**Kick-off: caged quadcopter with retrieval tether**

Our robotics group needs a caged quadcopter for an indoor flying contest and our own mapping experiments. By itself it must fly in through a window, map rooms, lift a USB flash drive from a tray and leave a decoy. We will build five a year, spares included.

**Flight**
- Take-off mass under 1,500 g, a contest rule.
- At most 650 mm wide over the cage's sides. The window is 1 m square and is passed with everything hanging.
- 9 N of lift at each rotor at full throttle, and 0.19 h (about 11 minutes) of hover on one 11.1 V pack, which our chargers serve.
- No blade may touch the cage in a 0.4 m/s bump. A drifting landing can put 15 N sideways on one ground contact.
- Dry indoor air.

**Retrieval**
- Lift 15 g by the drive's steel plug, at least 350 mm below the belly, out of the worst downwash.
- A snag must not hold the aircraft down.
- Release the 6.5 g decoy on command, leaving no other loose steel near the tray.

**Control and repair**
- A pilot can take over, and can stop the motors without help from the flight software.
- Height must be known with the lines hanging below.
- A damaged rotor is changed on site with hand tools, leaving the central electronics in place.

**Equipment to carry**
- Laser scanner: 60 x 60 x 87 mm, 210 g, 12 V 8 W, four M3 holes on a 44 mm square. It scans 270° in a plane 52 mm above its base; at least 220° must stay clear.
- Computer module: 58 x 65 mm, 5 W.
- Two cameras on 35 mm boards, M2 holes on a 28 mm square, one looking ahead and one down.

A small prototype workshop makes it. It stocks no carbon-fibre sheet, and five sets a year justify no moulds.

---

**What the brief fixes**

At 1,484 g the aircraft weighs 14.6 N, so each rotor carries 3.6 N in hover and 9 N at full throttle. Other cases are a 0.4 m/s bump (½ × 1.484 × 0.4² = 0.12 J) and 15 N sideways at one foot. Heights below count from the plane of the cage's spokes.

**1. Rotor size: hover time against width**

I choose 254 mm propellers on a 420 mm motor diagonal. Neighbouring tips pass 43 mm apart, and the cage is 588 mm wide.
- With 203 mm propellers, the roughly 180 W of lifting power rises by a quarter. Total power reaches about 245 W, and the pack lasts 0.16 h.
- With 305 mm propellers and the same gaps, the cage is about 690 mm wide.

A three-cell 4.4 Ah pack holds 48.8 Wh. Using 80% of it at an estimated 200 W gives 0.195 h.

**2. Motors**

Each rotor sits directly on a bought, balanced 920 rpm/V outrunner.
- Torque constant: 60 / (2π × 920) = 0.0104 N m/A.
- Full lift needs about 0.15 N m, or 14.5 A. This is the motor's peak rating, so it is for bursts only.
- Hover needs 0.15 × 3.6 / 9 = 0.06 N m, against 0.1 rated.
- The motor's two 3 x 8 x 4 mm shielded bearings carry the shaft; dry air asks for no other seal.

**3. Arms that stay stiff and come out alone**

An arm is a sandwich: two 0.5 mm 7075 skins on a 4.8 mm spruce core, 6 mm with glue. From the centre plates' edge to the motor is 130 mm, so 9 N bends it about 9 × 130³ / (3 × 71,700 × 90) = 1 mm. A single aluminium plate of the same mass would be 1.8 mm thick and bend some 16 times as far. The highest skin stress, beside the inner slot, is about 40 MPa.

Aluminium bushes carry screw clamping past the soft core. The root is forked round the tower's upright, so an arm slides outward after three screws and one plug.

**4. A tower of slotted plates**

Four 2 mm uprights stand in the arms' planes, and 1.5 mm decks key into their notches. Columns of standoffs would weigh about the same, but the legs would then need brackets of their own. Both sheets are phenolic laminate, which the router cuts.

From the bottom: battery, computer, power board, autopilot, scanner. The upper centre plate floats in a wider notch, so the arms' real thickness sets its height. Epoxy fillets then tie both centre plates to the uprights.

**5. A clear view for the scanner**

On top, the scan plane lies at 145 mm, above the uprights (106) and the cage (89). Under the belly, legs and hanging lines would cross it. One 12 mm mirror, 88 mm out, turns about 8° of the scan to the floor. The compass lead climbs in the blind sector behind.

**6. The cage: corners, not hoops**

Four curved corners and eight straight rods enclose all the rotors. A corner of 0.8 mm 7075, 208 x 89 mm with six windows, weighs about 17 g. A full hoop of the same strip round each rotor would weigh 72 g, adding over 200 g in all. Three 3 x 2 mm carbon tubes carry each corner from a hub under the motor.

The gap from blade to sheet is 15.6 mm. I estimate that it closes at about 25 N near a corner's ends and 51 N in its middle. The weaker place absorbs ½ × 25 × 0.0156 = 0.195 J, against 0.12 J in the bump. Bump forces are then about 20 N at the ends and 28 N in the middle.

**7. Legs and feet**

Each leg is 1.5 mm 7075, screwed to an upright. With 15 N sideways at the sole, the section through the lower screw hole sees 15 × 73 / 4.05 = 270 MPa, against a yield near 500. The battery deck holds the upright with 15 × 94 / 30 = 47 N, 8.8 mm below that screw, so the upright sees 47 × 8.8 / 12.3 = 34 MPa, against a bending strength near 100 for the laminate. Foam feet spread the landing load.

**8. A magnet that hangs, a decoy that falls**

A winch or gripper adds a motor and mass for a 15 g load. Instead, a passive magnet in a steel cup hangs 393 mm below the battery deck. It is tied 24 mm off the yaw axis, so yawing sweeps it round the tray. A link that parts below 8 N guards against snags; spare lift is 36 − 14.6 = 21.4 N.

The decoy's plastic ring hangs on a hinged steel flap held by an electromagnet. A loose steel keeper would be simpler, but it would fall where the pickup could take it. A 0.125 mm shim keeps the flap from sticking when the current stops.

**9. Power, stopping and leads**

- Each motor feed has a 20 A fuse and a MOSFET. It conducts only while the arming switch is on and a separate stop processor reads "run" on its own receiver channel.
- The flight controls and the computer have separate 5 V converters.
- The computer's sink and fan, at about 4.7 K/W, hold a 5 W module some 24 K above the air.
- Most leads climb outside the decks, and all but the compass's stay below the scan plane. Motor controllers lie on the arms in the propellers' air.
- The autopilot samples all the altimeter's echoes and takes the first beyond 0.4 m, past the hanging lines. Lower down, the floor mirror gives the height.

**Making five a year**

- Routed phenolic: centre plates, decks, uprights, scanner plate. Slots get round roots and flared mouths.
- Laser-cut 7075, brushed and anodised: skins, legs and cage corners; the corners are rolled before anodising. Skin and corner edges are rounded to 0.2 mm.
- Routed spruce: arm cores. Milled foam: feet.
- Printed PA12: hubs, connectors, collars, cleats, brackets. No moulds are needed.
- Turned: tether eye and magnet cup. Cut and curled steel: release flap. Etched FR4: power board and autopilot.
- Bought: motors, propellers, controllers, carbon tubes cut to length, battery, radios, sensors, electromagnet, connectors and screws.

**Assembly and service**

1. Bond the arms round their bushes; fit motors and controllers.
2. Glue up the cage on the bench.
3. Fit boards, brackets and release to their decks.
4. Lay one upright down, add both centre plates and its arm, then each deck, screwing it fast before the next.
5. Add the other uprights and arms, plug in, and fillet the centre plates. Release film keeps the arm roots free.
6. Slide the computer in from the front; add aerials, legs, altimeter, receiver and scanner.
7. Put the cage on from below with eight screws. Test, then fit propellers, pack and lines.

**Check against the brief**

- Mass under 1,500 g: to be tested. The estimate is 1,484 g, so light foam and sparing glue matter; weigh the first aircraft.
- Width: met, 588 mm. Window: met, 669 mm high from magnet to compass.
- Lift of 9 N a rotor: to be tested, with no torque in reserve. Four motors and the electronics draw about 61 A in a burst. A 60 A battery plug would fall just short, so plug and socket are a 90 A pair, some 7 g heavier. A charging lead to match isn't in the parts list yet and must be added to each set.
- Hover of 0.19 h: to be tested; 0.195 h calculated.
- Bump at 0.4 m/s: to be tested. The cage's top is unbraced, and a harder knock can reach a blade.
- Side load of 15 N: met by calculation in leg and upright; the foam foot and its glue are to be tested.
- Pickup depth: met, 393 mm. Lifting 15 g and releasing the decoy: to be tested.
- Snag: met by calculation; the tether parts below 8 N and the decoy's flap opens at about 4 N, against 21.4 N. Loose steel: met; only decoy, thread and plastic ring fall.
- Pilot takeover and independent stop: provided, to be tested. With four ways, the arming socket would take the electromagnet's lead, which would bridge the switch. It therefore has three ways, fewer than any other, so that no other lead fits there. The scanner regulator's and the electromagnet's sockets are still alike, and also take the autopilot's serial, compass and receiver leads. This stays open: before release, each of the two needs a number of ways that no other socket has, above three. Until then, check the leads before connecting the pack.
- Height with lines hanging: to be tested.
- Scanner view: met, about 262° clear. Equipment: met; scanner, computer and both cameras have mounts to their given sizes.
- Rotor change: met. Eight cage screws, three arm screws and one plug, but the receiver's wire must first be untaped from the cage and drawn out of its corner, and for the arm above the receiver its two ties cut.

design.py (build123d, millimetres) builds the pieces and their assembly, and ends with product, the parts list, where each made piece names the folder of its shop programs. Its other words: bodies: what moves as one, the first standing still; joins: how the copies of a body hold; joints: a tree, each at 0 in the pose drawn; after: joints that move first; holds_by: the pair that keeps a setting, or hand, or load; stops: copies that meet at the end of a range; cables: drawn only; order: each copy with the way it comes from, and how far; show: about six seconds of the product at work; stands: false if it is held, hung or bolted down; comes_out: pulls right out; slack: loose by nature, but captive; yearly: how many are made in a year; spec: the ratings, loads, sizes and flows of such a product; drives: what moves each axis; tools: tool points with their payload; balances: it walks, flies, swims or balances. Part 1 of 3:

FILE: design.py
"""Caged indoor quadcopter with a laser scanner, a magnet on a tether and a droppable decoy."""

import math

from build123d import *


# Heights count from the plane of the guard's spokes; r runs out along an arm and t across it. The front is -y.
HOVER = 452  # spoke plane above the tip of the tether
MOTOR_R = 210
PROP_D = 254
FRONT_ARMS = (2, 3)
UP = (Align.CENTER, Align.CENTER, Align.MIN)
DOWN = (Align.CENTER, Align.CENTER, Align.MAX)

# Clearance and pilot holes
M2_CLEAR, M25_CLEAR, M3_CLEAR = 2.4, 2.7, 3.2
TAPPING_PILOT = 1.8
BROACH_HOLE, BROACH_KNURL, BROACH_D, BROACH_H = 4.2, 4.28, 5.56, 1.5  # PEM KF2-M3; the knurl is drawn at its mean diameter
LEAD_IN, FLARE = 0.3, 0.8  # on bores, and on the mouths of forks and notches
EDGE_R = 0.2  # the cut edges of arm skins and guard corners are brushed round on both faces

# Arms: two skins bonded on a light core. A metal bush at every screw sets their distance and takes the clamp
SKIN_T, GLUE_LINE, BUSH_D, BUSH_L = 0.5, 0.1, 5, 5
CORE_T, BUSH_SEAT = BUSH_L - 2 * GLUE_LINE, BUSH_D + GLUE_LINE
ARM_Z = 3
ARM_T = 2 * SKIN_T + BUSH_L
ARM_TOP = ARM_Z + ARM_T
ARM_ROOT, ROOT_HALF, ARM_HALF = 36, 10.5, 6.5
ARM_ROWS = [(ARM_ROOT, ROOT_HALF), (80, ROOT_HALF), (115, ARM_HALF), (166, ARM_HALF), (200, 5.5)]  # r, half width
ARM_PAD_D = 27
ARM_SLOTS = [(96, 26, 5), (141, 32, 4), (180, 24, 3)]  # r, length, width
ARM_SCREWS = [(42, -6.2), (73, 6.2), (73, -6.2)]
SHAFT_ROOM_D = 8

# Tower: decks key into the notches of four uprights
PLATE_T, UPRIGHT_T = 1.5, 2
KEY_PLAY, FLOAT_PLAY = 0.2, 1.2  # the upper centre plate floats in its notch, and the arms set its height
UPRIGHT_IN, UPRIGHT_OUT = 48, 65
UPRIGHT_BOTTOM, UPRIGHT_TOP = -64, 106
UPRIGHT_EAR, EAR_BOTTOM, EAR_TOP = 76, -55, -32
UPRIGHT_MID = (UPRIGHT_IN + UPRIGHT_OUT) / 2
UPRIGHT_EYE_D, UPRIGHT_EYE_Z = 5, UPRIGHT_TOP - (UPRIGHT_OUT - UPRIGHT_IN) / 2
KEY_R = 53.5  # where a deck's slot meets an upright's notch
NOTCH_PITCH = ARM_T + PLATE_T
LOWER_PLATE_Z = ARM_Z - PLATE_T
NOTCHES = [LOWER_PLATE_Z + k * NOTCH_PITCH for k in range(-8, 12)]
NOTCH_WIDTHS = [PLATE_T + (FLOAT_PLAY if z == ARM_TOP else KEY_PLAY) for z in NOTCHES]
BATTERY_DECK_Z, COMPUTER_DECK_Z, PILOT_DECK_Z, TOP_DECK_Z = (NOTCHES[k] for k in (0, 4, 14, 19))
DECK_HALF = 42
DECK_TIP, DECK_TIP_HALF = 68, 8
CENTRE_TIP, CENTRE_TIP_HALF = 80, 11
BATTERY_TIP = 60
DECK_WINDOW = [(7, -1), (31, -22), (31, 22), (7, 1)]
WINDOW_CORNER = 3
CENTRE_OPENING_D = 62  # for the fan's air and the pack's leads
DRIVER_HOLE_D = 7  # lets a key reach the inner arm screws
POST_R, POST_H, POST_AF = 36, 6, 5  # standoffs on every deck but the battery's
BRACKET_X, BRACKET_Y = 12, 37  # bracket screws on every deck but the battery's
CLEAT_FROM, CLEAT_TO, CLEAT_SIDE = 48, 63, 7
CLEAT_DECK_R, UPRIGHT_HOLE_R = 52, 59.5
CLEAT_T = (UPRIGHT_T + CLEAT_SIDE) / 2
CLEATS = {  # deck's underside, cleat above (1) or below (-1) it, side of the upright, arms
    "battery": (BATTERY_DECK_Z, 1, -1, (0, 1, 2, 3)), "computer": (COMPUTER_DECK_Z, 1, 1, (1, 3)), "pilot": (PILOT_DECK_Z, -1, 1, (0, 1, 2, 3)), "top": (TOP_DECK_Z, -1, 1, (0, 1, 2, 3))}
CLEAT_Z = {deck: z + PLATE_T / 2 + up * (PLATE_T + CLEAT_SIDE) / 2 for deck, (z, up, _, _) in CLEATS.items()}

# Legs and foam feet
LEG_IN, LEG_OUT, LEG_KNEE, LEG_BOTTOM, LEG_T = 62, 98, -64, -108, 1.5
LEG_SCREWS = [(69, -37), (69, -49)]
LEG_WINDOW, LEG_WINDOW_Z = (28, 24), -92
FOOT_R, FOOT_L, FOOT_W, FOOT_H, FOOT_TOP, FOOT_CORNER = 83, 42, 24, 47, -75, 3
FOOT_T = (UPRIGHT_T + LEG_T) / 2

# Guard
GUARD_R = 143  # mid-wall radius about each motor
GUARD_T, GUARD_L, GUARD_H = 0.8, 208, 89
GUARD_WINDOWS, WINDOW_W, WINDOW_H, WINDOW_R, WINDOW_PITCH = 6, 27.5, 68, 5, 33.5
GUARD_ANGLE = math.degrees(GUARD_L / GUARD_R)
ROD_D, ROD_INSIDE, ROD_BORE, SLEEVE_D = 3, 2, 3.2, 5
ROD_GAP = GUARD_H - SLEEVE_D
ROD_STOP, SLEEVE_L = 2.5, 11
ROD_L = round(MOTOR_R * math.sqrt(2)) - 2 * ROD_STOP
JAW_ANGLE, JAW_W, JAW_SLOT = 6, 3.6, GUARD_T + 0.3
JAW_KEY, CORNER_NOTCH = (4, 1), (4.2, 1.3)  # length and height
PEG_D, PEG_L = 3, 9
SPOKE_ANGLES = (-45, 0, 45)
SPOKE_FROM, SPOKE_SOCKET_R, SPOKE_SLEEVE_L = 14, 21, 8
SPOKE_L = GUARD_R + SLEEVE_D / 2 - SPOKE_FROM
SPOKE_SLEEVE_D = 4.8
HUB_SOCKET_FROM, HUB_SOCKET_D = 12, 7.2  # the hub's sockets thicken toward their roots, where the spokes end
COLLAR_W, COLLAR_T = 12, 1.5
HEAD_POCKET_D, HEAD_POCKET_H = 6.2, 2

# Outrunner 2213, bought whole and balanced; heights from the arm's top
BASE_D, BASE_T = 27, 4
BASE_WINDOW_D, BASE_WINDOW_R = 10, 12.5
MOTOR_HOLES = [(r * math.cos(math.radians(a)), r * math.sin(math.radians(a))) for r, a in ((8, 45), (9.5, 135), (8, 225), (9.5, 315))]  # M3 on 16 and 19
GUARD_SCREWS, MOTOR_SCREWS = MOTOR_HOLES[0::2], MOTOR_HOLES[1::2]  # the second pair keeps the motor on while the guard is off
ARM_HOLES = [*ARM_SCREWS, *[(MOTOR_R + x, y) for x, y in MOTOR_HOLES]]
TUBE_D, TUBE_TOP, TUBE_BORE, SHOULDER_D = 10, 25, 6.8, 12
BEARING_D, BEARING_W, BEARING_RING_D = 8, 4, 4.6  # 693ZZ
STATOR_D, STATOR_Z, STATOR_H, STATOR_TEETH, TOOTH_W, END_TURN = 22, 9, 13, 12, 2, 2
PHASE_PITCH, PHASE_Z, PHASE_IN, PHASE_OUT = 2.2, 2, 9.2, 15
BELL_D, RING_BORE, RING_Z, RING_TOP = 27.5, 26, 5, 23
MAGNETS, MAGNET_T, MAGNET_W = 14, 1.5, 4.4  # north and south face inward in turn
COMB_W, COMB_H = 0.9, 2
CAP_Z, CAP_RIM, CAP_CONE, SEAT_Z, SEAT_D, PIP_D = 26, 25.5, 31.5, 36, 11, 4.4
END_PLAY = 0.05
VENTS, VENT_D, VENT_R = 6, 5.5, 8.8
STUD_D, STUD_L = 5, 14
GRUB_D, GRUB_L, GRUB_Z = 2.5, 4, 33.5
SHAFT_D, SHAFT_Z, SHAFT_TOP = 3, -2, 35.5
CLIP_GROOVE_D, CLIP_GROOVE_W, CLIP_T = 2.3, 0.65, 0.6  # DIN 6799 2.3
FLAT_DEPTH, FLAT_L = 0.3, 4.5
PROP_HUB_D, PROP_HUB_H, PROP_PITCH = 13, 6, 119
BLADE_ROWS = [(4, 8, 3), (19, 15, 3), (35, 23, 2.6), (50, 27, 2.3), (66, 29, 2), (81, 28, 1.8), (97, 24, 1.5), (112, 17, 1.2), (PROP_D / 2, 6, 0.7)]  # r, chord, thickness

# Motor controllers on the arms
ESC_R, ESC_L, ESC_W, ESC_H = 141.5, 47, 12, 3.5
TIE_R, TIE_W, TIE_T = (121.5, 161.5), 2.5, 1
RED_TIE_R, RED_TIE_W = 84, 5
MOTOR_PLUG_R, MOTOR_PLUG, MOTOR_PLUG_PITCH = 178, (15, 12, 5), 3.5  # MR30
MARKER_R, MARKER_L, TAPE_T = 143, 30, 0.3

# Boards, set with an edge toward each arm
BOARD_SIDE, BOARD_T, BOARD_CORNER = 58, 1.6, 3.5
BOARD_HOLE = POST_R / math.sqrt(2)
POWER_Z = ARM_TOP + PLATE_T + POST_H
PILOT_Z = PILOT_DECK_Z + PLATE_T + POST_H
SOCKET_H, SOCKET_PITCH = 5.7, 1.25  # Molex PicoBlade 53047 with its plug
OUTPUT_R, OUTPUT_T, OUTPUT_HOLE = 24.5, 2.5, 1.8  # XT30 with two signal pins
BUS_PITCH, BUS_T, BUS_HOLE = 2, 7, 0.9
ARM_SOCKET, ARM_SOCKET_T, ARM_PLUG_H, ARM_PLUG_NOSE, ARM_PLUG_WALL = (5.5, 15, 10), 2.25, 7, 5, 0.6
BATTERY_PADS, BATTERY_HOLE = [(17.8, 10.1), (10.1, 17.8)], 3.2
POWER_SOCKETS = {"pilot": (-11.2, 16.8, 6), "computer": (9.5, -16.5, 8), "regulator": (24, 14, 4), "magnet": (14.2, -25, 4), "arming": (-14.2, 25, 3)}  # x, y, ways
PILOT_SOCKETS = {"power": (-15, 22, 6), "serial": (-2, 22, 4), "compass": (14, 22, 4), "receiver": (22, -4, 4), "altimeter": (-2.6, -23, 5)}

# Computer: with its four lower screws out, it slides out to the front between the uprights
CARRIER_X, CARRIER_Y, CARRIER_CHAMFER = 64, 82, 3
CARRIER_Z = COMPUTER_DECK_Z + PLATE_T + POST_H
END_PORT_X, SIDE_PORT_Y, PORT = 22, 15, (6, 9, 4)
PORT_Z = CARRIER_Z + BOARD_T + PORT[2] / 2
MODULE_X, MODULE_Y, MODULE_GAP, CHIP_H = 58, 65, 4.5, 1.5  # CoreExpress
MODULE_HOLES = (52, 59)
MODULE_Z = CARRIER_Z + BOARD_T + MODULE_GAP
SINK_SIDE, SINK_H, SINK_BASE, SINK_FINS, FIN_T, SINK_TAP_L = 40, 5, 1.2, 11, 0.7, 4  # with its fan about 4.7 K/W
SINK_Z = MODULE_Z + BOARD_T + CHIP_H
FAN_SIDE, FAN_H, FAN_BORE, FAN_HUB_D, FAN_FOOT, FAN_BLADES, FAN_HOLES = 30, 6, 28, 14, 2, 7, 24
FAN_SCREWS = [(side * FAN_HOLES / 2, side * FAN_HOLES / 2) for side in (-1, 1)]
AERIAL_Z, AERIAL_T, AERIAL_FROM, AERIAL_L, AERIAL_D = -16, 8, 66, 67, 9
AERIAL_WALL, AERIAL_SCREW_Z, SMA_D, SMA_L = 3, 7.5, 6.35, 8  # RP-SMA, 1/4-36
RADIO = (33, 24, 4)
REGULATOR = (32, 20, 4.5)
RECEIVER, RECEIVER_Z = (30, 9, 18), -85
WIRE_D, WIRE_L, WEAVE, WEAVE_Z = 0.8, 1040, 1.6, 14  # the receiver's aerial, a quarter wave at 72 MHz
WIRE_TIE_R, WIRE_TAPE_W = (127, 156), 6

# Scanner, heights from its underside
SCANNER_PLATE_Z = TOP_DECK_Z + PLATE_T + POST_H
SCANNER_Z = SCANNER_PLATE_Z + PLATE_T
SCANNER_SIDE, SCANNER_H, SCANNER_BASE_H, SCANNER_HOLES = 60, 87, 34, 44
WINDOW_LOW_D, WINDOW_HIGH_D, SCANNER_CAP_Z, SCANNER_CAP_SIDE, SCANNER_CAP_CORNER = 47, 41, 66, 52, 14
BEAM_Z, DRUM_D, SPINDLE_D = 52, 32, 6
SCANNER_PORT_Z = 14
MIRROR_X, MIRROR_L, MIRROR_W, MIRROR_T = -88, 20, 12, 1  # turns a few beams to the floor
MAST_H = 29
COMPASS = (24, 14, 8)

# Cameras
CAMERA_SIDE, CAMERA_HOLES, CAMERA_GAP, CAMERA_L, BRACKET_T = 35, 28, 3, 22, 2
LENS_SEAT, LENS_THREAD = 12, 12
FRONT_CAMERA_Y, FRONT_CAMERA_Z = -47, 62
DOWN_CAMERA_X, DOWN_CAMERA_DROP, DOWN_CAMERA_TILT, DOWN_CAMERA_POSTS = -8, 9.5, 10, 22
LUG_H = 5.5

# Battery and its plug
BATTERY = (48, 146, 21)
LINER_L, LINER_T = 84, 0.5  # keeps screw heads off the cells
PAD = (44, 14, 3)
BATTERY_Z = BATTERY_DECK_Z + PLATE_T + PAD[2] + LINER_T
STRAP_Y, STRAP_W, STRAP_T = 24, 16, 0.8
BATTERY_WINDOWS = [(-2, 9, 36, 9), (-2, -9, 36, 9), (0, 36.5, 36, 6), (0, -36.5, 36, 6), (-33, 6, 9, 32), (33, 14, 9, 20)]  # x, y, width, length
PLUG_Y, PLUG_Z, PLUG_W, PLUG_H, PLUG_L, PLUG_PINS = 46, -8, 21, 10.5, 20, 10.9  # XT90
PLUG_WALL, PLUG_NOSE, PLUG_GRIP = 1, 7, 0.01
HOLDER_T, HOLDER_SLEEVE, HOLDER_SLEEVE_L, LUG_W = 3, 1.5, 11, 7

# Arming switch, reached from under the belly
SWITCH_AT, SWITCH_CASE, SWITCH_TAG, SWITCH_TAG_PITCH = (-33, -17), (5, 8, 7), 2.5, 2.54
SWITCH_D, SWITCH_BUSH, SWITCH_PIVOT, SWITCH_LEVER, SWITCH_TILT = 5, 5.5, 2.5, 8, 10  # M5 x 0.5

# Altimeter and pickup
SPONGE = (20, 38, 26)
SPONGE_R = FOOT_R - (FOOT_L + SPONGE[0]) / 2
TETHER_AT = (22, -10)
EYE_D, EYE_L, EYE_HOLE_D, EYE_HOLE_Z, EYE_TAP_L = 6, 15, 2.5, 12, 6
CUP_D, CUP_H, CUP_BORE, PICKUP_D, PICKUP_H = 13, 6.5, 10.1, 10, 5
STEM_D, STEM_L, STEM_HOLE_D, STEM_HOLE_END = 4, 5.5, 1.6, 2.2
RELEASE_X, RELEASE_D, RELEASE_H, RELEASE_LUG = 46, 18, 11, 22
KEEPER_T, KEEPER_NECK, FINGER_W, FINGER_X, SHIM_T = 1, 6, 3, 16, 0.125  # x counts from the electromagnet's axis
HINGE_X, PIN_D, PIN_L, KNUCKLE_R, KNUCKLE_ANGLE, KEEPER_SWING = -17, 2, 10, 1.1, 270, 65
GUIDE_WALL, GUIDE_LOW, GUIDE_TOP, GUIDE_PLAY, GUIDE_PEG_D = 1.2, 0.5, 5.5, 0.3, 2.1
DECOY_X, DECOY_RING_R, DECOY_RING_T = 58, 3, 1
DECOY_TOP, DECOY_BODY, USB_SHELL = -360, (18, 8, 47), (12, 4.5, 12)  # USB type A
DECOY_EYE = 3
WEAK_LINK_L = 4



def fork(root, mouth, width):
    """A slot along x with a round root and a flared mouth."""
    with BuildSketch() as slot:
        with Locations(((root + mouth) / 2, 0)):
            SlotCenterToCenter(abs(mouth - root), width)
        with Locations((mouth, 0)):
            RegularPolygon(width / 2 + FLARE, 4)
    return slot.sketch


def arm_outline(screw_hole):
    """Its root is forked round the upright, so that an arm comes off by itself."""
    with BuildSketch() as outline:
        Polygon(*[(r, -w) for r, w in ARM_ROWS], *ARM_ROWS[::-1], align=None)
        with Locations((MOTOR_R, 0)):
            Circle(ARM_PAD_D / 2)
        fillet(outline.vertices(), 2)
        with Locations((MOTOR_R, 0)):
            Circle(SHAFT_ROOM_D / 2, mode=Mode.SUBTRACT)
        with Locations(*ARM_HOLES):
            Circle(screw_hole / 2, mode=Mode.SUBTRACT)
        add(fork(UPRIGHT_OUT, ARM_ROOT, UPRIGHT_T + KEY_PLAY), mode=Mode.SUBTRACT)
        for r, length, width in ARM_SLOTS:
            with Locations((r, 0)):
                SlotOverall(length, width, mode=Mode.SUBTRACT)
    return outline.sketch


def make_arm_skin():
    with BuildPart() as skin:
        extrude(arm_outline(M3_CLEAR), amount=SKIN_T)
        rims = [wire for face in skin.faces().filter_by(Axis.Z) for wire in face.wires() if len(wire.edges()) > 1]  # outline and slots
        fillet([edge for wire in rims for edge in wire.edges()], EDGE_R)
    return skin.part


def make_arm_core():
    with BuildPart() as core:
        extrude(arm_outline(BUSH_SEAT), amount=CORE_T)
    return core.part


def deck_outline(tip, half, lug=False):
    """A square with a fork on each diagonal, which an upright slides into."""
    slot = fork(KEY_R, tip, UPRIGHT_T + KEY_PLAY)
    with BuildSketch() as outline:
        Rectangle(2 * DECK_HALF, 2 * DECK_HALF)
        with PolarLocations(0, 2, 45, 180):
            Rectangle(2 * tip, 2 * half)
        if lug:
            with Locations((RELEASE_X / 2, 0)):
                Rectangle(RELEASE_X + RELEASE_LUG, RELEASE_LUG)
        fillet(outline.vertices(), 3)
        with PolarLocations(0, 4, 45):
            add(slot, mode=Mode.SUBTRACT)
    return outline.sketch


def deck_holes():
    """Standoff holes and bracket holes that the decks and centre plates share."""
    with BuildSketch() as holes:
        with PolarLocations(POST_R, 4):
            Circle(M25_CLEAR / 2)
        with GridLocations(2 * BRACKET_X, 2 * BRACKET_Y, 2, 2):
            Circle(M25_CLEAR / 2)
    return holes.sketch


def centre_plate(screw_hole):
    with BuildPart() as plate:
        extrude(deck_outline(CENTRE_TIP, CENTRE_TIP_HALF), amount=PLATE_T)
        extrude(deck_holes(), amount=PLATE_T, mode=Mode.SUBTRACT)
        Hole(CENTRE_OPENING_D / 2)
        with PolarLocations(0, 4, 45), Locations(*ARM_SCREWS):
            Hole(screw_hole / 2)
    return plate.part


def make_lower_plate():
    return centre_plate(BROACH_HOLE)


def make_upper_plate():
    return centre_plate(M3_CLEAR)


def make_deck():
    with BuildSketch() as window:
        Polygon(*DECK_WINDOW, align=None)
        offset(amount=-WINDOW_CORNER, kind=Kind.INTERSECTION)
        offset(amount=WINDOW_CORNER)
    with BuildPart() as deck:
        extrude(deck_outline(DECK_TIP, DECK_TIP_HALF), amount=PLATE_T)
        extrude(deck_holes(), amount=PLATE_T, mode=Mode.SUBTRACT)
        with BuildSketch(), PolarLocations(0, 4):
            add(window.sketch)
        extrude(amount=PLATE_T, mode=Mode.SUBTRACT)
        with PolarLocations(0, 4, 45):
            with Locations(ARM_SCREWS[0]):
                Hole(DRIVER_HOLE_D / 2)
            with Locations((CLEAT_DECK_R, CLEAT_T)):
                Hole(M2_CLEAR / 2)
    return deck.part


def make_battery_deck():
    with BuildPart() as deck:
        extrude(deck_outline(BATTERY_TIP, DECK_TIP_HALF, lug=True), amount=PLATE_T)
        with BuildSketch():
            for x, y, width, length in BATTERY_WINDOWS:
                with Locations((x, y)):
                    RectangleRounded(width, length, 2)
            with GridLocations(BATTERY[0] + STRAP_T, 2 * STRAP_Y, 2, 2):
                SlotCenterToCenter(STRAP_W, 2.5, rotation=90)
        extrude(amount=PLATE_T, mode=Mode.SUBTRACT)
        with PolarLocations(0, 4, 45), Locations((CLEAT_DECK_R, -CLEAT_T)):
            Hole(M2_CLEAR / 2)
        with Locations((DOWN_CAMERA_X, 0)), GridLocations(DOWN_CAMERA_POSTS, 0, 2, 1):
            Hole(M2_CLEAR / 2)
        with Locations(TETHER_AT, (RELEASE_X, 0)):
            Hole(M3_CLEAR / 2)
        with Locations((RELEASE_X + HINGE_X, 0)):
            Hole(M2_CLEAR / 2)  # for the keeper guide's peg
        with Locations(SWITCH_AT):
            Hole(SWITCH_D / 2 + 0.1)
    return deck.part


def upright_outline():
    ear = UPRIGHT_EAR - UPRIGHT_OUT
    with BuildSketch() as outline:
        with BuildLine():
            Polyline((UPRIGHT_IN, UPRIGHT_EYE_Z), (UPRIGHT_IN, UPRIGHT_BOTTOM), (UPRIGHT_OUT, UPRIGHT_BOTTOM), (UPRIGHT_EAR, EAR_BOTTOM), (UPRIGHT_EAR, EAR_TOP),
                     (UPRIGHT_OUT, EAR_TOP + ear / 2), (UPRIGHT_OUT, UPRIGHT_EYE_Z))
            ThreePointArc((UPRIGHT_OUT, UPRIGHT_EYE_Z), (UPRIGHT_MID, UPRIGHT_TOP), (UPRIGHT_IN, UPRIGHT_EYE_Z))
        make_face()
        fillet(outline.vertices().filter_by(lambda v: v.Y < 0), 2)
    return outline.sketch


def make_upright():
    """Lies flat: x is r and y is the height."""
    with BuildPart() as upright:
        extrude(upright_outline(), amount=UPRIGHT_T, dir=(0, 0, 1))
        with BuildSketch():
            for z, width in zip(NOTCHES, NOTCH_WIDTHS):
                add(Pos(0, z + PLATE_T / 2) * fork(KEY_R, UPRIGHT_IN, width))
        extrude(amount=UPRIGHT_T, mode=Mode.SUBTRACT)
        with Locations((UPRIGHT_MID, UPRIGHT_EYE_Z)):
            Hole(UPRIGHT_EYE_D / 2)
        with Locations(*LEG_SCREWS):
            Hole(M3_CLEAR / 2)
        with Locations(*[(UPRIGHT_HOLE_R, z) for z in sorted({*CLEAT_Z.values(), AERIAL_Z - AERIAL_SCREW_Z, AERIAL_Z + AERIAL_SCREW_Z})]):
            Hole(M2_CLEAR / 2)
    return upright.part


def make_cleat():
    """Screwed to a deck and to an upright, it keeps the upright in its fork and takes up the play of the notch"""
    with BuildPart() as cleat:
        with Locations(((CLEAT_FROM + CLEAT_TO) / 2, 0, 0)):
            Box(CLEAT_TO - CLEAT_FROM, CLEAT_SIDE, CLEAT_SIDE)
        chamfer(cleat.edges(), 0.5)
        with Locations((CLEAT_DECK_R, 0, 0)):
            Hole(TAPPING_PILOT / 2)
        with Locations(Plane.XZ), Locations((UPRIGHT_HOLE_R, 0, 0)):
            Hole(TAPPING_PILOT / 2)
    return cleat.part


def make_leg():
    """Lies flat: x is r and y is the height."""
    with BuildPart() as leg:
        with BuildSketch() as outline:
            Polygon((LEG_IN, EAR_TOP), (LEG_IN, LEG_BOTTOM), (LEG_OUT, LEG_BOTTOM), (LEG_OUT, FOOT_TOP - 2), (UPRIGHT_EAR, LEG_KNEE), (UPRIGHT_EAR, EAR_TOP), align=None)
            fillet(outline.vertices(), 3)
            with Locations(((LEG_IN + LEG_OUT) / 2, LEG_WINDOW_Z)):
                RectangleRounded(*LEG_WINDOW, 5, mode=Mode.SUBTRACT)
        extrude(amount=LEG_T)
        with Locations(*LEG_SCREWS):
            Hole(M3_CLEAR / 2)
    return leg.part


def make_foot():
    """EVA foam of 50 kg/m3. Lies on its side, with its top at y = 0."""
    with BuildPart() as foot:
        with BuildSketch(Plane.XY.offset(-FOOT_W / 2)):
            RectangleRounded(FOOT_L, FOOT_H, FOOT_CORNER, align=(Align.CENTER, Align.MAX))
        extrude(amount=FOOT_W)
        Box(FOOT_L, FOOT_TOP - LEG_BOTTOM, LEG_T, align=(Align.CENTER, Align.MAX, Align.CENTER), mode=Mode.SUBTRACT)  # slit for the leg
    return foot.part


# Guard

def band(radius, width, start, end, centre=(0, 0)):
    """A strip of that width along an arc."""
    with BuildSketch() as strip:
        with BuildLine():
            inner, outer = (ThreePointArc(*[Vector(centre) + Vector(r, 0).rotate(Axis.Z, a) for a in (start, (start + end) / 2, end)]) for r in (radius - width / 2, radius + width / 2))
            Line(inner @ 0, outer @ 0)
            Line(inner @ 1, outer @ 1)
        make_face()
    return strip.sketch


def make_guard_corner():
    """Curved about the motor's axis."""
    step = math.degrees(WINDOW_PITCH / GUARD_R)
    with BuildPart() as corner:
        extrude(band(GUARD_R, GUARD_T, -GUARD_ANGLE / 2, GUARD_ANGLE / 2), amount=GUARD_H, dir=(0, 0, 1))
        with BuildSketch(*[Plane.YZ.rotated((0, 0, step * (k - (GUARD_WINDOWS - 1) / 2))).offset(GUARD_R - 3) for k in range(GUARD_WINDOWS)]):
            with Locations((0, GUARD_H / 2)):
                RectangleRounded(WINDOW_W, WINDOW_H, WINDOW_R)
        extrude(amount=6, mode=Mode.SUBTRACT)
        fillet(corner.faces().sort_by(SortBy.AREA)[-2:].edges(), EDGE_R)  # outline and windows
        with Locations(Plane.YZ.offset(GUARD_R + GUARD_T)), Locations((0, SLEEVE_D / 2)):
            Hole(ROD_BORE / 2, 3 * GUARD_T)  # for the middle spoke
        for side in (-1, 1):  # notches for the connectors' keys
            notch = band(GUARD_R, 3 * GUARD_T, side * (GUARD_ANGLE / 2 - math.degrees(CORNER_NOTCH[0] / GUARD_R)), side * 45)
            for z in (0, ROD_GAP):
                extrude(Pos(0, 0, SLEEVE_D / 2 + z) * notch, amount=CORNER_NOTCH[1] / 2, both=True, mode=Mode.SUBTRACT)
    return corner.part


def make_side_rod():
    with BuildPart() as rod:
        Cylinder(ROD_D / 2, ROD_L)
        Hole(ROD_INSIDE / 2)
    return rod.part


def make_spoke():
    with BuildPart() as spoke:
        Cylinder(ROD_D / 2, SPOKE_L, align=UP)
        Hole(ROD_INSIDE / 2)
    return spoke.part


def connector(spoke):
    """The rod comes from -x, the jaw takes the corner's end at +x, and y points out of the guard. A key in the jaw sets its height."""
    centre, end = (0, -GUARD_R), 45 + GUARD_ANGLE / 2
    with BuildPart() as piece:
        extrude(band(GUARD_R, JAW_W, 90 - JAW_ANGLE, 90, centre), amount=SLEEVE_D / 2, both=True)
        extrude(band(GUARD_R, JAW_SLOT, 90 - 2 * JAW_ANGLE, end, centre), amount=SLEEVE_D, both=True, mode=Mode.SUBTRACT)
        extrude(band(GUARD_R, JAW_W - 1, end - math.degrees(JAW_KEY[0] / GUARD_R), 90, centre), amount=JAW_KEY[1] / 2, both=True)
        with BuildSketch(Pos(*centre) * Rot(0, 0, 90 - JAW_ANGLE) * Pos(GUARD_R, 0)):
            RegularPolygon(JAW_SLOT / 2 + LEAD_IN, 4)
        extrude(amount=SLEEVE_D, both=True, mode=Mode.SUBTRACT)
        with BuildSketch(Plane.YZ.offset(ROD_STOP)):
            Circle(SLEEVE_D / 2)
        extrude(amount=-SLEEVE_L - ROD_STOP)
        Box(SLEEVE_D + 1, SLEEVE_D, SLEEVE_D)
        Cylinder(PEG_D / 2, PEG_L)
        if spoke:
            with BuildSketch(Plane.XZ):
                Circle(SPOKE_SLEEVE_D / 2)
            extrude(amount=SPOKE_SLEEVE_L)
            with Locations(Plane.ZX.offset(SLEEVE_D / 2)):
                CounterSinkHole(ROD_BORE / 2, ROD_BORE / 2 + LEAD_IN, 2 * SPOKE_SLEEVE_L, 90)
        with Locations(Plane.ZY.offset(SLEEVE_L)):
            CounterSinkHole(ROD_BORE / 2, ROD_BORE / 2 + LEAD_IN, SLEEVE_L - ROD_STOP + 0.1, 90)
    return piece.part


def make_lower_connector():
    return connector(spoke=True)


def make_upper_connector():
    return connector(spoke=False)


def make_spoke_collar():
    """Bonded inside the middle of a corner; x points out of the guard."""
    face = GUARD_R - GUARD_T / 2
    with BuildPart() as collar:
        half = math.degrees(COLLAR_W / 2 / face)
        extrude(band(face - COLLAR_T / 2, COLLAR_T, -half, half, (-face, 0)), amount=SLEEVE_D / 2, both=True)
        with BuildSketch(Plane.ZY.offset(COLLAR_T / 2)):
            Circle(SPOKE_SLEEVE_D / 2)
        extrude(amount=SPOKE_SLEEVE_L - COLLAR_T)
        with Locations(Plane.YZ):
            Hole(ROD_BORE / 2)
    return collar.part


def make_spoke_hub():
    """Two pockets locate it on the heads of the motor's screws, and two bushes take its own."""
    sockets = [Plane.YZ.rotated((0, 0, a)).offset(SPOKE_SOCKET_R) for a in SPOKE_ANGLES]
    with BuildPart() as hub:
        with Locations((0, 0, ARM_Z)):
            Cylinder(ARM_PAD_D / 2, BUSH_L, align=DOWN)
        with Locations(*sockets):
            Cone(HUB_SOCKET_D / 2, SPOKE_SLEEVE_D / 2, SPOKE_SOCKET_R - HUB_SOCKET_FROM, align=DOWN)
        split(bisect_by=Plane.XY.offset(ARM_Z), keep=Keep.BOTTOM)
        with Locations(*sockets):
            CounterSinkHole(ROD_BORE / 2, ROD_BORE / 2 + LEAD_IN, SPOKE_SOCKET_R - SPOKE_FROM + 0.1, 90)
        Hole(SHAFT_ROOM_D / 2)
        with Locations(*GUARD_SCREWS):
            Hole(BUSH_SEAT / 2)
        with Locations(*[(x, y, ARM_Z) for x, y in MOTOR_SCREWS]):
            Cylinder(HEAD_POCKET_D / 2, HEAD_POCKET_H, align=DOWN, mode=Mode.SUBTRACT)
        with Locations((0, 9), (-9, 0), (0, -9)):
            Hole(2.5)  # lightening
    return hub.part


# Rotor drive: each motor is one bought unit

def make_motor_base():
    with BuildPart() as base:
        with BuildSketch(Plane.XZ):
            Polygon((0, 0), (BASE_D / 2, 0), (BASE_D / 2, BASE_T), (TUBE_D / 2, BASE_T), (TUBE_D / 2, STATOR_Z - 1), (SHOULDER_D / 2, STATOR_Z - 1), (SHOULDER_D / 2, STATOR_Z), (TUBE_D / 2, STATOR_Z),
                    (TUBE_D / 2, TUBE_TOP - LEAD_IN), (TUBE_D / 2 - LEAD_IN, TUBE_TOP), (0, TUBE_TOP), align=None)
        revolve(axis=Axis.Z)
        Hole(TUBE_BORE / 2)
        with Locations(Plane.XY.offset(TUBE_TOP), Plane.YX):
            CounterSinkHole(BEARING_D / 2, BEARING_D / 2 + LEAD_IN, BEARING_W, 90)
        with PolarLocations(BASE_WINDOW_R, 4):
            Hole(BASE_WINDOW_D / 2)  # for air and the leads
        with Locations(*MOTOR_HOLES):
            Hole(3 / 2)  # M3
    return base.part


def make_bearing_outer():
    with BuildPart() as ring:
        Cylinder(BEARING_D / 2, BEARING_W, align=UP)
        chamfer(ring.edges().filter_by(GeomType.CIRCLE), 0.15)
        with Locations(Plane.XY.offset(BEARING_W), Plane.YX):
            CounterBoreHole(BEARING_RING_D / 2 + 0.05, TUBE_BORE / 2, 0.3)  # recessed shields
    return ring.part


def make_bearing_inner():
    with BuildPart() as ring:
        Cylinder(BEARING_RING_D / 2, BEARING_W, align=UP)
        Hole(SHAFT_D / 2)
    return ring.part


def make_stator_core():
    with BuildPart() as core:
        with BuildSketch(Plane.XY.offset(STATOR_Z)):
            Circle(STATOR_D / 2)
            Circle(STATOR_D / 2 - 0.8, mode=Mode.SUBTRACT)
            with PolarLocations(STATOR_D / 2, STATOR_TEETH, 180 / STATOR_TEETH):
                Rectangle(3, 1.4, mode=Mode.SUBTRACT)  # slot openings
            with PolarLocations(STATOR_D / 2 - 2.9, STATOR_TEETH):
                Rectangle(5, TOOTH_W)
            Circle(SHOULDER_D / 2 + 0.4)
        extrude(amount=STATOR_H)
        Hole(TUBE_D / 2)
    return core.part


def make_winding():
    """Twelve coils, their links underneath, and three leads out through the base."""
    low = STATOR_Z - END_TURN
    with BuildPart() as winding:
        with BuildSketch(*[Plane.YZ.rotated((0, 0, 360 * k / STATOR_TEETH)).offset(7.2) for k in range(STATOR_TEETH)]):
            with Locations((0, STATOR_Z + STATOR_H / 2)):
                SlotOverall(STATOR_H + 2 * END_TURN, 3.7, rotation=90)
                Rectangle(TOOTH_W, STATOR_H, mode=Mode.SUBTRACT)
        extrude(amount=2.7)
        with BuildSketch(Plane.XY.offset(low - 0.6)):
            Circle(9.6)
            Circle(7.6, mode=Mode.SUBTRACT)
        extrude(amount=1)
        with Locations((-PHASE_IN, 0, PHASE_Z)), GridLocations(0, PHASE_PITCH, 1, 3):
            Box(1.2, 1.2, low - PHASE_Z, align=UP)
            Box(PHASE_OUT - PHASE_IN, 1.2, 1.2, align=(Align.MAX, Align.CENTER, Align.CENTER))
    return winding.part


def make_flux_ring():
    with BuildPart() as ring:
        with Locations((0, 0, RING_Z)):
            Cylinder(BELL_D / 2, RING_TOP - RING_Z, align=UP)
        Hole(RING_BORE / 2)
    return ring.part


def make_rotor_magnet():
    radius = (RING_BORE - MAGNET_T) / 2
    half = math.degrees(MAGNET_W / 2 / radius)
    with BuildPart() as magnet:
        extrude(band(radius, MAGNET_T, -half, half), amount=STATOR_H, dir=(0, 0, 1))
    return magnet.part


def make_bell_cap():
    """Its pip bears on the upper bearing's inner ring, its skirt and comb place the magnets, and its M5 stud takes the propeller."""
    pip, skirt, shoulder, tip = TUBE_TOP + END_PLAY, RING_BORE / 2 - MAGNET_T, STATOR_Z + STATOR_H, SEAT_Z + STUD_L
    with BuildPart() as cap:
        with BuildSketch(Plane.XZ):
            Polygon((0, pip), (PIP_D / 2, pip), (PIP_D / 2, CAP_Z + 3), (skirt - 3, CAP_Z + 1.5), (skirt, CAP_Z - 1), (skirt, shoulder), (RING_BORE / 2, shoulder), (RING_BORE / 2, RING_TOP),
                    (BELL_D / 2, RING_TOP), (BELL_D / 2, CAP_RIM), (SEAT_D / 2, CAP_CONE), (SEAT_D / 2, SEAT_Z), (STUD_D / 2, SEAT_Z), (STUD_D / 2, tip - 0.6), (STUD_D / 2 - 0.6, tip), (0, tip), align=None)
        revolve(axis=Axis.Z)
        with Locations((0, 0, shoulder)), PolarLocations(skirt + MAGNET_T / 2, MAGNETS, 180 / MAGNETS):
            Box(MAGNET_T - 0.2, COMB_W, COMB_H, align=DOWN)
        Cylinder(SHAFT_D / 2, SHAFT_TOP, align=UP, mode=Mode.SUBTRACT)  # the shaft bottoms in it
        with PolarLocations(VENT_R, VENTS, 180 / VENTS):
            Hole(VENT_D / 2)
        with BuildSketch(Plane.YZ), Locations((0, GRUB_Z)):
            Circle(GRUB_D / 2)  # M2.5
        extrude(amount=SEAT_D / 2, mode=Mode.SUBTRACT)
    return cap.part


def make_motor_shaft():
    with BuildPart() as shaft:
        with Locations((0, 0, SHAFT_Z)):
            Cylinder(SHAFT_D / 2, SHAFT_TOP - SHAFT_Z, align=UP)
        chamfer(shaft.edges().filter_by(GeomType.CIRCLE), LEAD_IN)
        with BuildSketch():
            Circle(SHAFT_D)
            Circle(CLIP_GROOVE_D / 2, mode=Mode.SUBTRACT)
        extrude(amount=-CLIP_GROOVE_W, mode=Mode.SUBTRACT)
        with Locations((SHAFT_D - FLAT_DEPTH, 0, SHAFT_TOP)):
            Box(SHAFT_D, SHAFT_D, FLAT_L, align=DOWN, mode=Mode.SUBTRACT)  # flat for the grub screw
    return shaft.part


def make_left_propeller():
    """Two blades, 10 x 4.7 inch, that lift when they turn anticlockwise."""
    with BuildPart() as blade:
        for r, chord, thickness in BLADE_ROWS:
            angle = min(math.degrees(math.atan(PROP_PITCH / (2 * math.pi * r))), 16 + r / 2, 30)
            with BuildSketch(Plane.YZ.offset(r) * Pos(0, PROP_HUB_H / 2) * Rot(0, 0, angle)):
                with BuildLine():
                    trailing, leading = (-chord / 2, 0), (chord / 2, 0)
                    Bezier(trailing, (0, 1.2 * thickness), (chord / 2, 0.8 * thickness), leading)
                    Bezier(trailing, (0, -0.2 * thickness), (chord / 2, -0.5 * thickness), leading)
                make_face()
        loft()
    with BuildPart() as prop:
        Cylinder(PROP_HUB_D / 2, PROP_HUB_H, align=UP)
        with PolarLocations(0, 2):
            add(blade.part)
        with Locations(Plane.YX):
            CounterSinkHole(STUD_D / 2 + 0.05, STUD_D / 2 + 0.05 + LEAD_IN, PROP_HUB_H, 90)
    return prop.part


def make_right_propeller():
    with BuildPart() as prop:
        add(make_left_propeller())
        mirror(about=Plane.XZ, mode=Mode.REPLACE)
    return prop.part


def make_motor_controller():
    """A narrow board in shrink sleeve; six transistors and the processor show through it."""
    with BuildPart() as esc:
        Box(ESC_L, ESC_W, ESC_H, align=UP)
        fillet(esc.edges().filter_by(Axis.X), 1)
        with Locations((0, 0, ESC_H)):
            Box(ESC_L - 13, ESC_W, 1, align=DOWN, mode=Mode.SUBTRACT)
            with Locations((5, 0)), GridLocations(7, 5, 3, 2):
                Box(6, 4, 1, align=DOWN)
            with Locations((-11, 0)):
                Box(7, 7, 1, align=DOWN)
    return esc.part


def make_motor_plug():
    """Keyed plug and socket, drawn mated as one piece"""
    with BuildPart() as plug:
        Box(*MOTOR_PLUG, align=UP)
        chamfer(plug.edges().filter_by(Axis.X).group_by(Axis.Z)[-1], 1)
        with Locations((0, 0, MOTOR_PLUG[2])):
            Box(0.6, MOTOR_PLUG[1], 0.5, align=DOWN, mode=Mode.SUBTRACT)  # where they part
    return plug.part


def wrap_outline(thickness, half=ARM_HALF, top=ARM_HALF, sag=0):
    """A band drawn round an arm and what lies on it, from the arm's underside. With sag it takes in a wire underneath."""
    corners = [(-half, 0), *[(0, -sag)] * bool(sag), (half, 0), (half, ARM_T), (top, ARM_T + ESC_H), (-top, ARM_T + ESC_H), (-half, ARM_T)]
    with BuildSketch(Plane.YZ) as wrap:
        Polygon(*corners, align=None)
        offset(amount=thickness)
        Polygon(*corners, align=None, mode=Mode.SUBTRACT)
    return wrap.sketch


def cable_tie(sag):
    with BuildPart() as tie:
        extrude(wrap_outline(TIE_T, sag=sag), amount=TIE_W / 2, both=True)
        with Locations((0, ARM_HALF - 2, ARM_T + ESC_H)):
            Box(4.7, 5, 3.6, align=UP)
    return tie.part


def make_cable_tie():
    return cable_tie(sag=0)


def make_aerial_tie():
    """Holds the receiver's aerial under the arm"""
    return cable_tie(sag=TIE_T + WIRE_D + 0.1)


def make_aerial_tape():
    """Pinched round a rod along z and the aerial beside it"""
    with BuildPart() as tape:
        with BuildSketch():
            for grow, mode in ((TAPE_T, Mode.ADD), (0, Mode.SUBTRACT)):
                Circle(ROD_D / 2 + grow, mode=mode)
                with Locations((ROD_D / 2, 0)):
                    SlotCenterToCenter(WIRE_D, WIRE_D + 2 * grow, mode=mode)
        extrude(amount=WIRE_TAPE_W / 2, both=True)
    return tape.part


def make_red_marker():
    with BuildPart() as marker:
        extrude(wrap_outline(TAPE_T), amount=MARKER_L / 2, both=True)
    return marker.part


def make_red_tie():
    """Gathers the leads where they leave the tower."""
    (start, wide), (end, narrow) = ARM_ROWS[1:3]
    half = wide + (narrow - wide) * (RED_TIE_R - RED_TIE_W / 2 - start) / (end - start)
    with BuildPart() as tie:
        extrude(wrap_outline(TAPE_T, half), amount=RED_TIE_W / 2, both=True)
    return tie.part


# Boards and radios

def board_outline():
    with BuildSketch() as outline:
        RectangleRounded(BOARD_SIDE, BOARD_SIDE, BOARD_CORNER)
        with GridLocations(2 * BOARD_HOLE, 2 * BOARD_HOLE, 2, 2):
            Circle(M25_CLEAR / 2, mode=Mode.SUBTRACT)
    return outline.sketch


def make_power_board():
    with BuildPart() as board:
        extrude(board_outline(), amount=BOARD_T)
        with Locations(*BATTERY_PADS):
            Hole(BATTERY_HOLE / 2)
        with PolarLocations(0, 4):
            with Locations((OUTPUT_R, -OUTPUT_T), (OUTPUT_R, OUTPUT_T)):
                Hole(OUTPUT_HOLE / 2)
            with Locations((OUTPUT_R, BUS_T)), GridLocations(BUS_PITCH, 0, 2, 1):
                Hole(BUS_HOLE / 2)
    return board.part


def make_autopilot():
    with BuildPart() as board:
        extrude(board_outline(), amount=BOARD_T)
    return board.part


def socket(ways):
    """PicoBlade header and its keyed plug, drawn as one piece without the pins"""
    width = SOCKET_PITCH * (ways - 1)
    with BuildPart() as piece:
        Box(width + 3, 3.2, 4.2, align=UP)
        Box(width + 1.8, 2.2, SOCKET_H, align=UP)
        with Locations((0, 0, SOCKET_H)):
            Box(width + 3, 2.2, 0.8, align=DOWN)  # grip
    return piece.part


def make_small_socket():
    return socket(4)


def make_arming_socket():
    """The only one with three ways, so that no other lead can bridge the arming switch"""
    return socket(3)


def make_altimeter_socket():
    """The only one with five ways, so that the 3.3 V altimeter can't be plugged into a 5 V socket of four"""
    return socket(5)


def make_large_socket():
    return socket(6)


def make_computer_socket():
    return socket(8)


def arm_plug_outline(grow=0):
    """XT30 with two signal pins: two cut corners key it."""
    with BuildSketch() as outline:
        Rectangle(ARM_SOCKET[0] + 2 * grow, ARM_SOCKET[1] + 2 * grow)
        chamfer(outline.vertices().group_by(Axis.Y)[0], 1.5 + grow / 2)
    return outline.sketch


def make_arm_socket():
    """Drawn without its pins"""
    with BuildPart() as piece:
        extrude(arm_plug_outline(), amount=ARM_SOCKET[2])
        extrude(Pos(0, 0, ARM_SOCKET[2]) * arm_plug_outline(-ARM_PLUG_WALL), amount=-ARM_PLUG_NOSE, mode=Mode.SUBTRACT)
    return piece.part


def make_arm_plug():
    with BuildPart() as piece:
        extrude(arm_plug_outline(PLUG_GRIP - ARM_PLUG_WALL), amount=-ARM_PLUG_NOSE)
        chamfer(piece.edges().group_by(Axis.Z)[0], LEAD_IN)
        extrude(arm_plug_outline(), amount=ARM_PLUG_H)
    return piece.part


def make_carrier():
    with BuildPart() as carrier:
        Box(CARRIER_X, CARRIER_Y, BOARD_T, align=UP)
        chamfer(carrier.edges().filter_by(Axis.Z), CARRIER_CHAMFER)
        with GridLocations(2 * BRACKET_X, 2 * BRACKET_Y, 2, 2):
            Hole(M25_CLEAR / 2)
        Box(30, 51, 3, align=DOWN)  # wireless LAN card
        with Locations((0, 0, BOARD_T)):
            with GridLocations(CARRIER_X - PORT[0], 2 * SIDE_PORT_Y, 2, 2):
                Box(*PORT, align=UP)  # USB, serial and supply ports
            with GridLocations(2 * END_PORT_X, CARRIER_Y - PORT[0], 2, 2):
                Box(*PORT, rotation=(0, 0, 90), align=UP)  # USB ports and the fan's
            with Locations((-20, 0)):
                Box(6, 48, MODULE_GAP, align=UP)  # the module's connector
            with GridLocations(*MODULE_HOLES, 2, 2):
                Cylinder(2.2, MODULE_GAP, align=UP)
                Cylinder(2 / 2, MODULE_GAP, align=UP, mode=Mode.SUBTRACT)
    return carrier.part


def make_computer():
    with BuildPart() as module:
        Box(MODULE_X, MODULE_Y, BOARD_T, align=UP)
        with GridLocations(*MODULE_HOLES, 2, 2):
            Hole(M2_CLEAR / 2)
        with Locations((0, 0, BOARD_T)):
            with Locations((0, -8)):
                Box(22, 22, CHIP_H, align=UP)  # chipset
            with Locations((0, 12)):
                Box(13, 14, CHIP_H, align=UP)  # processor
            with GridLocations(46, 12, 2, 4):
                Box(9, 10, 1, align=UP)  # memory
    return module.part


def make_heat_sink():
    with BuildPart() as sink:
        Box(SINK_SIDE, SINK_SIDE, SINK_BASE, align=UP)
        with GridLocations(0, (SINK_SIDE - FIN_T) / (SINK_FINS - 1), 1, SINK_FINS):
            Box(SINK_SIDE, FIN_T, SINK_H, align=UP)
        with Locations(*[(x, y, SINK_H) for x, y in FAN_SCREWS]):
            Cylinder(2.2, SINK_H, align=DOWN)
            Hole(2 / 2, SINK_TAP_L)  # M2
    return sink.part


def make_fan_frame():
    """It draws through the centre plates and blows down into the fins."""
    with BuildPart() as frame:
        with BuildSketch():
            RectangleRounded(FAN_SIDE, FAN_SIDE, 2.5)
            Circle(FAN_BORE / 2, mode=Mode.SUBTRACT)
        extrude(amount=FAN_H)
        Cylinder(FAN_HUB_D / 2, 1, align=UP)
        with PolarLocations(FAN_BORE / 4 + 0.5, 3, -90):
            Box(FAN_BORE / 2, 1.5, 1, align=UP)  # struts
        Cylinder(1.5, FAN_H - 2, align=UP)  # bearing
        with Locations((0, 0, FAN_H)), GridLocations(FAN_HOLES, FAN_HOLES, 2, 2):
            CounterBoreHole(M2_CLEAR / 2, 2.1, FAN_H - FAN_FOOT)
    return frame.part


def make_fan_rotor():
    with BuildPart() as rotor:
        with Locations((0, 0, FAN_H / 2 + 0.4)):
            Cylinder(FAN_HUB_D / 2, FAN_H - 1.8)
            with PolarLocations((FAN_HUB_D + FAN_BORE) / 4 - 0.8, FAN_BLADES):
                Box((FAN_BORE - FAN_HUB_D) / 2, 6, 0.5, rotation=(30, 0, 0))
        Cylinder(1.55, FAN_H - 2, align=UP, mode=Mode.SUBTRACT)
    return rotor.part


def make_aerial():
    """Its thread points to -z from the seat at z = 0."""
    with BuildPart() as aerial:
        Cylinder(AERIAL_D / 2 + 0.5, 20, align=UP)
        Cylinder(AERIAL_D / 2, AERIAL_L, align=UP)
        fillet(aerial.edges().group_by(Axis.Z)[-1], 1.5)
        Cylinder(SMA_D / 2, SMA_L, align=DOWN)
    return aerial.part


def panel_nut(d, flats, height):
    with BuildPart() as nut:
        with BuildSketch():
            RegularPolygon(flats / 2, 6, major_radius=False)
            Circle(d / 2, mode=Mode.SUBTRACT)
        extrude(amount=height)
    return nut.part


def make_aerial_nut():
    return panel_nut(SMA_D, 8, 2)

def make_aerial_bracket():
    """x is r; its lugs lie on the upright at y = 0, and the aerial's axis is at z = 0."""
    axis, height = AERIAL_T - UPRIGHT_T / 2, 2 * AERIAL_SCREW_Z + LUG_H
    with BuildPart() as bracket:
        with BuildSketch(Plane.YZ.offset(AERIAL_FROM)) as wall:
            Polygon((0, -height / 2), (LUG_H, -height / 2), (axis + 6, -4), (axis + 6, 4), (LUG_H, height / 2), (0, height / 2), align=None)
            fillet(wall.vertices().filter_by(lambda v: v.X > LUG_H + 1), 3)
            with Locations((axis, 0)):
                Circle(SMA_D / 2 + 0.15, mode=Mode.SUBTRACT)
        extrude(amount=-AERIAL_WALL)
        with Locations(Plane.XZ), Locations((UPRIGHT_HOLE_R, 0)), GridLocations(0, 2 * AERIAL_SCREW_Z, 1, 2):
            Box(8, LUG_H, LUG_H, align=DOWN)
            Hole(TAPPING_PILOT / 2)
    return bracket.part


def small_board(size):
    """A bought board with a shielded or potted middle."""
    with BuildPart() as module:
        Box(size[0], size[1], size[2] - 1.5, align=UP)
        chamfer(module.edges().filter_by(Axis.Z), 1.5)
        Box(size[0] * 0.6, size[1] * 0.7, size[2], align=UP)
    return module.part


def make_serial_radio():
    return small_board(RADIO)


def make_regulator():
    return small_board(REGULATOR)


def cased(size):
    with BuildPart() as case:
        Box(*size)
        fillet(case.edges(), 1.5)
    return case.part


def make_receiver():
    return cased(RECEIVER)


def make_compass():
    return cased(COMPASS)


# Scanner: one bought unit

def make_scanner_plate():
    with BuildPart() as plate:
        with BuildSketch() as outline:
            Rectangle(SCANNER_HOLES + 10, SCANNER_HOLES + 10)
            with PolarLocations(0, 2, 0, 180):
                Rectangle(2 * POST_R + 9, 10)
            fillet(outline.vertices(), 4)
            Circle(20, mode=Mode.SUBTRACT)
        extrude(amount=PLATE_T)
        with PolarLocations(POST_R, 4):
            Hole(M25_CLEAR / 2)
        with GridLocations(SCANNER_HOLES, SCANNER_HOLES, 2, 2):
            Hole(M3_CLEAR / 2)
    return plate.part


def make_scanner_base():
    with BuildPart() as base:
        Box(SCANNER_SIDE, SCANNER_SIDE, SCANNER_BASE_H, align=UP)
        fillet(base.edges().filter_by(Axis.Z), 6)
        chamfer(base.edges().group_by(Axis.Z)[-1], 3)
        with PolarLocations(SCANNER_SIDE / 2, 3, 180, 270), GridLocations(0, 4, 1, 11):
            Box(2, 2, 17, align=UP, mode=Mode.SUBTRACT)  # cooling ribs
        with Locations((0, 0, 3)):
            Cylinder(18, SCANNER_BASE_H, align=UP, mode=Mode.SUBTRACT)
        with Locations((0, 0, 20)):
            Cylinder(WINDOW_LOW_D / 2 - 1.5, SCANNER_BASE_H, align=UP, mode=Mode.SUBTRACT)
        with Locations((0, 21.5, 26)):
            Box(7, 6, 6)  # interrupter that reads the drum's rim
            Box(7, 6, 2, align=(Align.CENTER, Align.MAX, Align.CENTER), mode=Mode.SUBTRACT)
        with GridLocations(SCANNER_HOLES, SCANNER_HOLES, 2, 2):
            Cylinder(3 / 2, 7, align=UP, mode=Mode.SUBTRACT)  # M3
    return base.part


def make_scanner_window():
    with BuildPart() as window:
        with BuildSketch(Plane.XZ):
            Polygon((WINDOW_LOW_D / 2 - 1.5, SCANNER_BASE_H), (WINDOW_LOW_D / 2, SCANNER_BASE_H), (WINDOW_HIGH_D / 2, SCANNER_CAP_Z), (WINDOW_HIGH_D / 2 - 1.5, SCANNER_CAP_Z), align=None)
        revolve(axis=Axis.Z)
    return window.part


def make_scanner_cap():
    """With the pillar that stands in the blind sector."""
    inside, pillar = WINDOW_HIGH_D / 2 - 1.5, (SCANNER_CAP_SIDE - WINDOW_LOW_D) / 2 - 0.2
    with BuildPart() as cap:
        with BuildSketch(Plane.XY.offset(SCANNER_CAP_Z)):
            RectangleRounded(SCANNER_CAP_SIDE, SCANNER_CAP_SIDE, SCANNER_CAP_CORNER)
        extrude(amount=SCANNER_H - SCANNER_CAP_Z)
        fillet(cap.edges().group_by(Axis.Z)[-1], 4)
        chamfer(cap.edges().group_by(Axis.Z)[0], 2.5)
        with BuildSketch(Plane.XY.offset(SCANNER_CAP_Z + 3)):
            RectangleRounded(SCANNER_CAP_SIDE - 6, SCANNER_CAP_SIDE - 6, SCANNER_CAP_CORNER - 3)
        extrude(amount=SCANNER_H - SCANNER_CAP_Z - 5, mode=Mode.SUBTRACT)
        Cylinder(inside, SCANNER_CAP_Z + 3, align=UP, mode=Mode.SUBTRACT)
        with BuildSketch(Plane.XY.offset(SCANNER_BASE_H)):
            add(band(WINDOW_LOW_D / 2 + 0.1 + pillar / 2, pillar, 48, 132))
        extrude(amount=SCANNER_CAP_Z + 2.8 - SCANNER_BASE_H, dir=(0, 0, 1))
    return cap.part


def make_scanner_spindle():
    """Hollow and fixed; it carries the receiver's board, the laser and the lens inside the drum."""
    with BuildPart() as spindle:
        with BuildSketch(Plane.XZ) as section:
            Polygon((2, 3), (6, 3), (6, 5), (SPINDLE_D / 2, 5), (SPINDLE_D / 2, 23), (12, 23), (12, 27), (10, 27), (10, 39), (0, 43), (0, 36), (9, 36), (9, 27), (0, 27), (0, 25), (2, 25), align=None)
            fillet(section.vertices().filter_by(lambda v: v.Y == 39), 2)
        revolve(axis=Axis.Z)
        with Locations((0, 0, 27)):
            Cylinder(2.5, 4, align=UP)
        with Locations((0, -6, 27)):
            Cylinder(2.8, 16, align=UP)  # laser and collimator
    return spindle.part


def make_scanner_bearing():
    with BuildPart() as bearing:
        Cylinder(5, 3, align=UP)
        Hole(SPINDLE_D / 2)
    return bearing.part


def make_scanner_stator():
    with BuildPart() as stator:
        with BuildSketch(Plane.XY.offset(9)):
            Circle(18)
            Circle(16, mode=Mode.SUBTRACT)
            with PolarLocations(13, 9):
                Rectangle(8, 5)
        extrude(amount=7)
    return stator.part


def make_scanner_drum():
    """The neck carries the motor's ring magnet, the rim the angle slots, the top the mirror."""
    radius = DRUM_D / 2
    with BuildPart() as drum:
        with BuildSketch(Plane.XZ):
            Polygon((5.05, 7), (6.5, 7), (6.5, 9), (8.5, 9), (8.5, 16), (6.5, 16), (6.5, 20.5), (radius, 20.5), (radius, 25.6), (20.5, 25.6), (20.5, 26.4), (radius, 26.4),
                    (radius, BEAM_Z + 13), (radius - 1.5, BEAM_Z + 13), (radius - 1.5, 22), (5.05, 22), align=None)
        revolve(axis=Axis.Z)
        with Locations(Pos(0, 0, BEAM_Z) * Rot(-45, 0, 0)):
            Box(2 * DRUM_D, 2 * DRUM_D, DRUM_D, align=UP, mode=Mode.SUBTRACT)
        with BuildSketch(Plane.XZ), Locations((0, BEAM_Z)):
            Circle(8)  # the beam's way out
        extrude(amount=DRUM_D, mode=Mode.SUBTRACT)
    return drum.part


def make_scanner_mirror():
    with BuildPart() as glass:
        with BuildSketch():
            RectangleRounded(DRUM_D, 24, 8)
        extrude(amount=MIRROR_T)
    return glass.part


def make_mirror_arm():
    """Stuck on the scanner's cap at z = 0; it carries the floor mirror and the compass."""
    seat = Pos(MIRROR_X, 0, BEAM_Z - SCANNER_H) * Rot(0, -45, 0)
    with BuildPart() as arm:
        with BuildSketch():
            Circle(13)
            Rectangle(-MIRROR_X + 3, 8, align=(Align.MAX, Align.CENTER))
        extrude(amount=2.5)
        with Locations((MIRROR_X - 1.5, 0, 0)):
            Box(3, MIRROR_W, SCANNER_H - BEAM_Z - 2.5, align=DOWN)
            Box(3, MIRROR_W, 2.5, align=UP)
        with Locations(seat), Locations((0, 0, MIRROR_T)):
            Box(MIRROR_L, MIRROR_W, 2.5, align=UP)
        Cylinder(3, MAST_H, align=UP)
        with Locations((0, 0, MAST_H)):
            Box(COMPASS[0] - 6, COMPASS[1] - 4, 1.5, align=DOWN)
    return arm.part


def make_floor_mirror():
    with BuildPart() as glass:
        Box(MIRROR_L, MIRROR_W, MIRROR_T, align=UP)
    return glass.part


# Cameras and altimeter

def make_camera():
    """It looks along +z and stands on four tapped spacers."""
    with BuildPart() as camera:
        with Locations((0, 0, CAMERA_GAP)):
            Box(CAMERA_SIDE, CAMERA_SIDE, BOARD_T, align=UP)
            fillet(camera.edges().filter_by(Axis.Z), 2)
            Box(16, 16, LENS_SEAT - CAMERA_GAP, align=UP)
        with Locations((0, 0, LENS_SEAT)):
            Hole(LENS_THREAD / 2, 4)  # M12 x 0.5
        with GridLocations(CAMERA_HOLES, CAMERA_HOLES, 2, 2):
            Cylinder(2.2, CAMERA_GAP, align=UP)
            Hole(2 / 2)
    return camera.part


def make_camera_lens():
    with BuildPart() as lens:
        with BuildSketch(Plane.XZ):
            Polygon((0, LENS_SEAT - 3), (LENS_THREAD / 2, LENS_SEAT - 3), (LENS_THREAD / 2, CAMERA_L - 5), (7, CAMERA_L - 5), (7, CAMERA_L), (6, CAMERA_L), (3.5, CAMERA_L - 1.5), (0, CAMERA_L - 0.8), align=None)
        revolve(axis=Axis.Z)
    return lens.part


def camera_frame():
    with BuildSketch() as frame:
        RectangleRounded(CAMERA_SIDE, CAMERA_SIDE, 3)
        RectangleRounded(16, 22, 4, mode=Mode.SUBTRACT)
        with GridLocations(CAMERA_HOLES, CAMERA_HOLES, 2, 2):
            Circle(M2_CLEAR / 2, mode=Mode.SUBTRACT)
    return frame.sketch


FRONT_SEAT = Pos(0, FRONT_CAMERA_Y, FRONT_CAMERA_Z - TOP_DECK_Z) * Rot(90, 0, 0)
DOWN_SEAT = Pos(0, 0, -DOWN_CAMERA_DROP) * Rot(180 - DOWN_CAMERA_TILT, 0, 0)


def make_front_camera_bracket():
    """Hangs under the top deck at z = 0"""
    with BuildPart() as bracket:
        extrude(FRONT_SEAT * camera_frame(), amount=-BRACKET_T)
        with Locations((0, -BRACKET_Y, 0)), GridLocations(2 * BRACKET_X, 0, 2, 1):
            with Locations((0, 3.5, 0)):
                Box(7, -FRONT_CAMERA_Y - BRACKET_Y + 3.5, LUG_H, align=(Align.CENTER, Align.MAX, Align.MAX))
            Hole(TAPPING_PILOT / 2, LUG_H)
    return bracket.part


def make_down_camera_bracket():
    """Hangs under the battery deck at z = 0 and tips its camera forward"""
    with BuildPart() as bracket:
        extrude(DOWN_SEAT * camera_frame(), amount=-BRACKET_T)
        with GridLocations(DOWN_CAMERA_POSTS, 0, 2, 1):
            Cylinder(2.8, DOWN_CAMERA_DROP - 1, align=DOWN)
            Hole(TAPPING_PILOT / 2)
    return bracket.part


def make_sponge():
    """Open-cell foam of 30 kg/m3. Lies flat: x across the arm, y up."""
    with BuildPart() as sponge:
        with BuildSketch():
            RectangleRounded(SPONGE[1], SPONGE[2], 3, align=(Align.CENTER, Align.MAX))
        extrude(amount=SPONGE[0])
    return sponge.part


def make_altimeter():
    with BuildPart() as sonar:
        Box(SPONGE[0] - 1, 22, 2.5, align=DOWN)
        Cylinder(7.8, 15, align=DOWN)
        with Locations((0, 0, -15)):
            Cylinder(6.5, 1.5, align=UP, mode=Mode.SUBTRACT)
    return sonar.part


# Supply

def make_battery():
    with BuildPart() as battery:
        Box(*BATTERY, align=UP)
        fillet(battery.edges(), 2)
    return battery.part
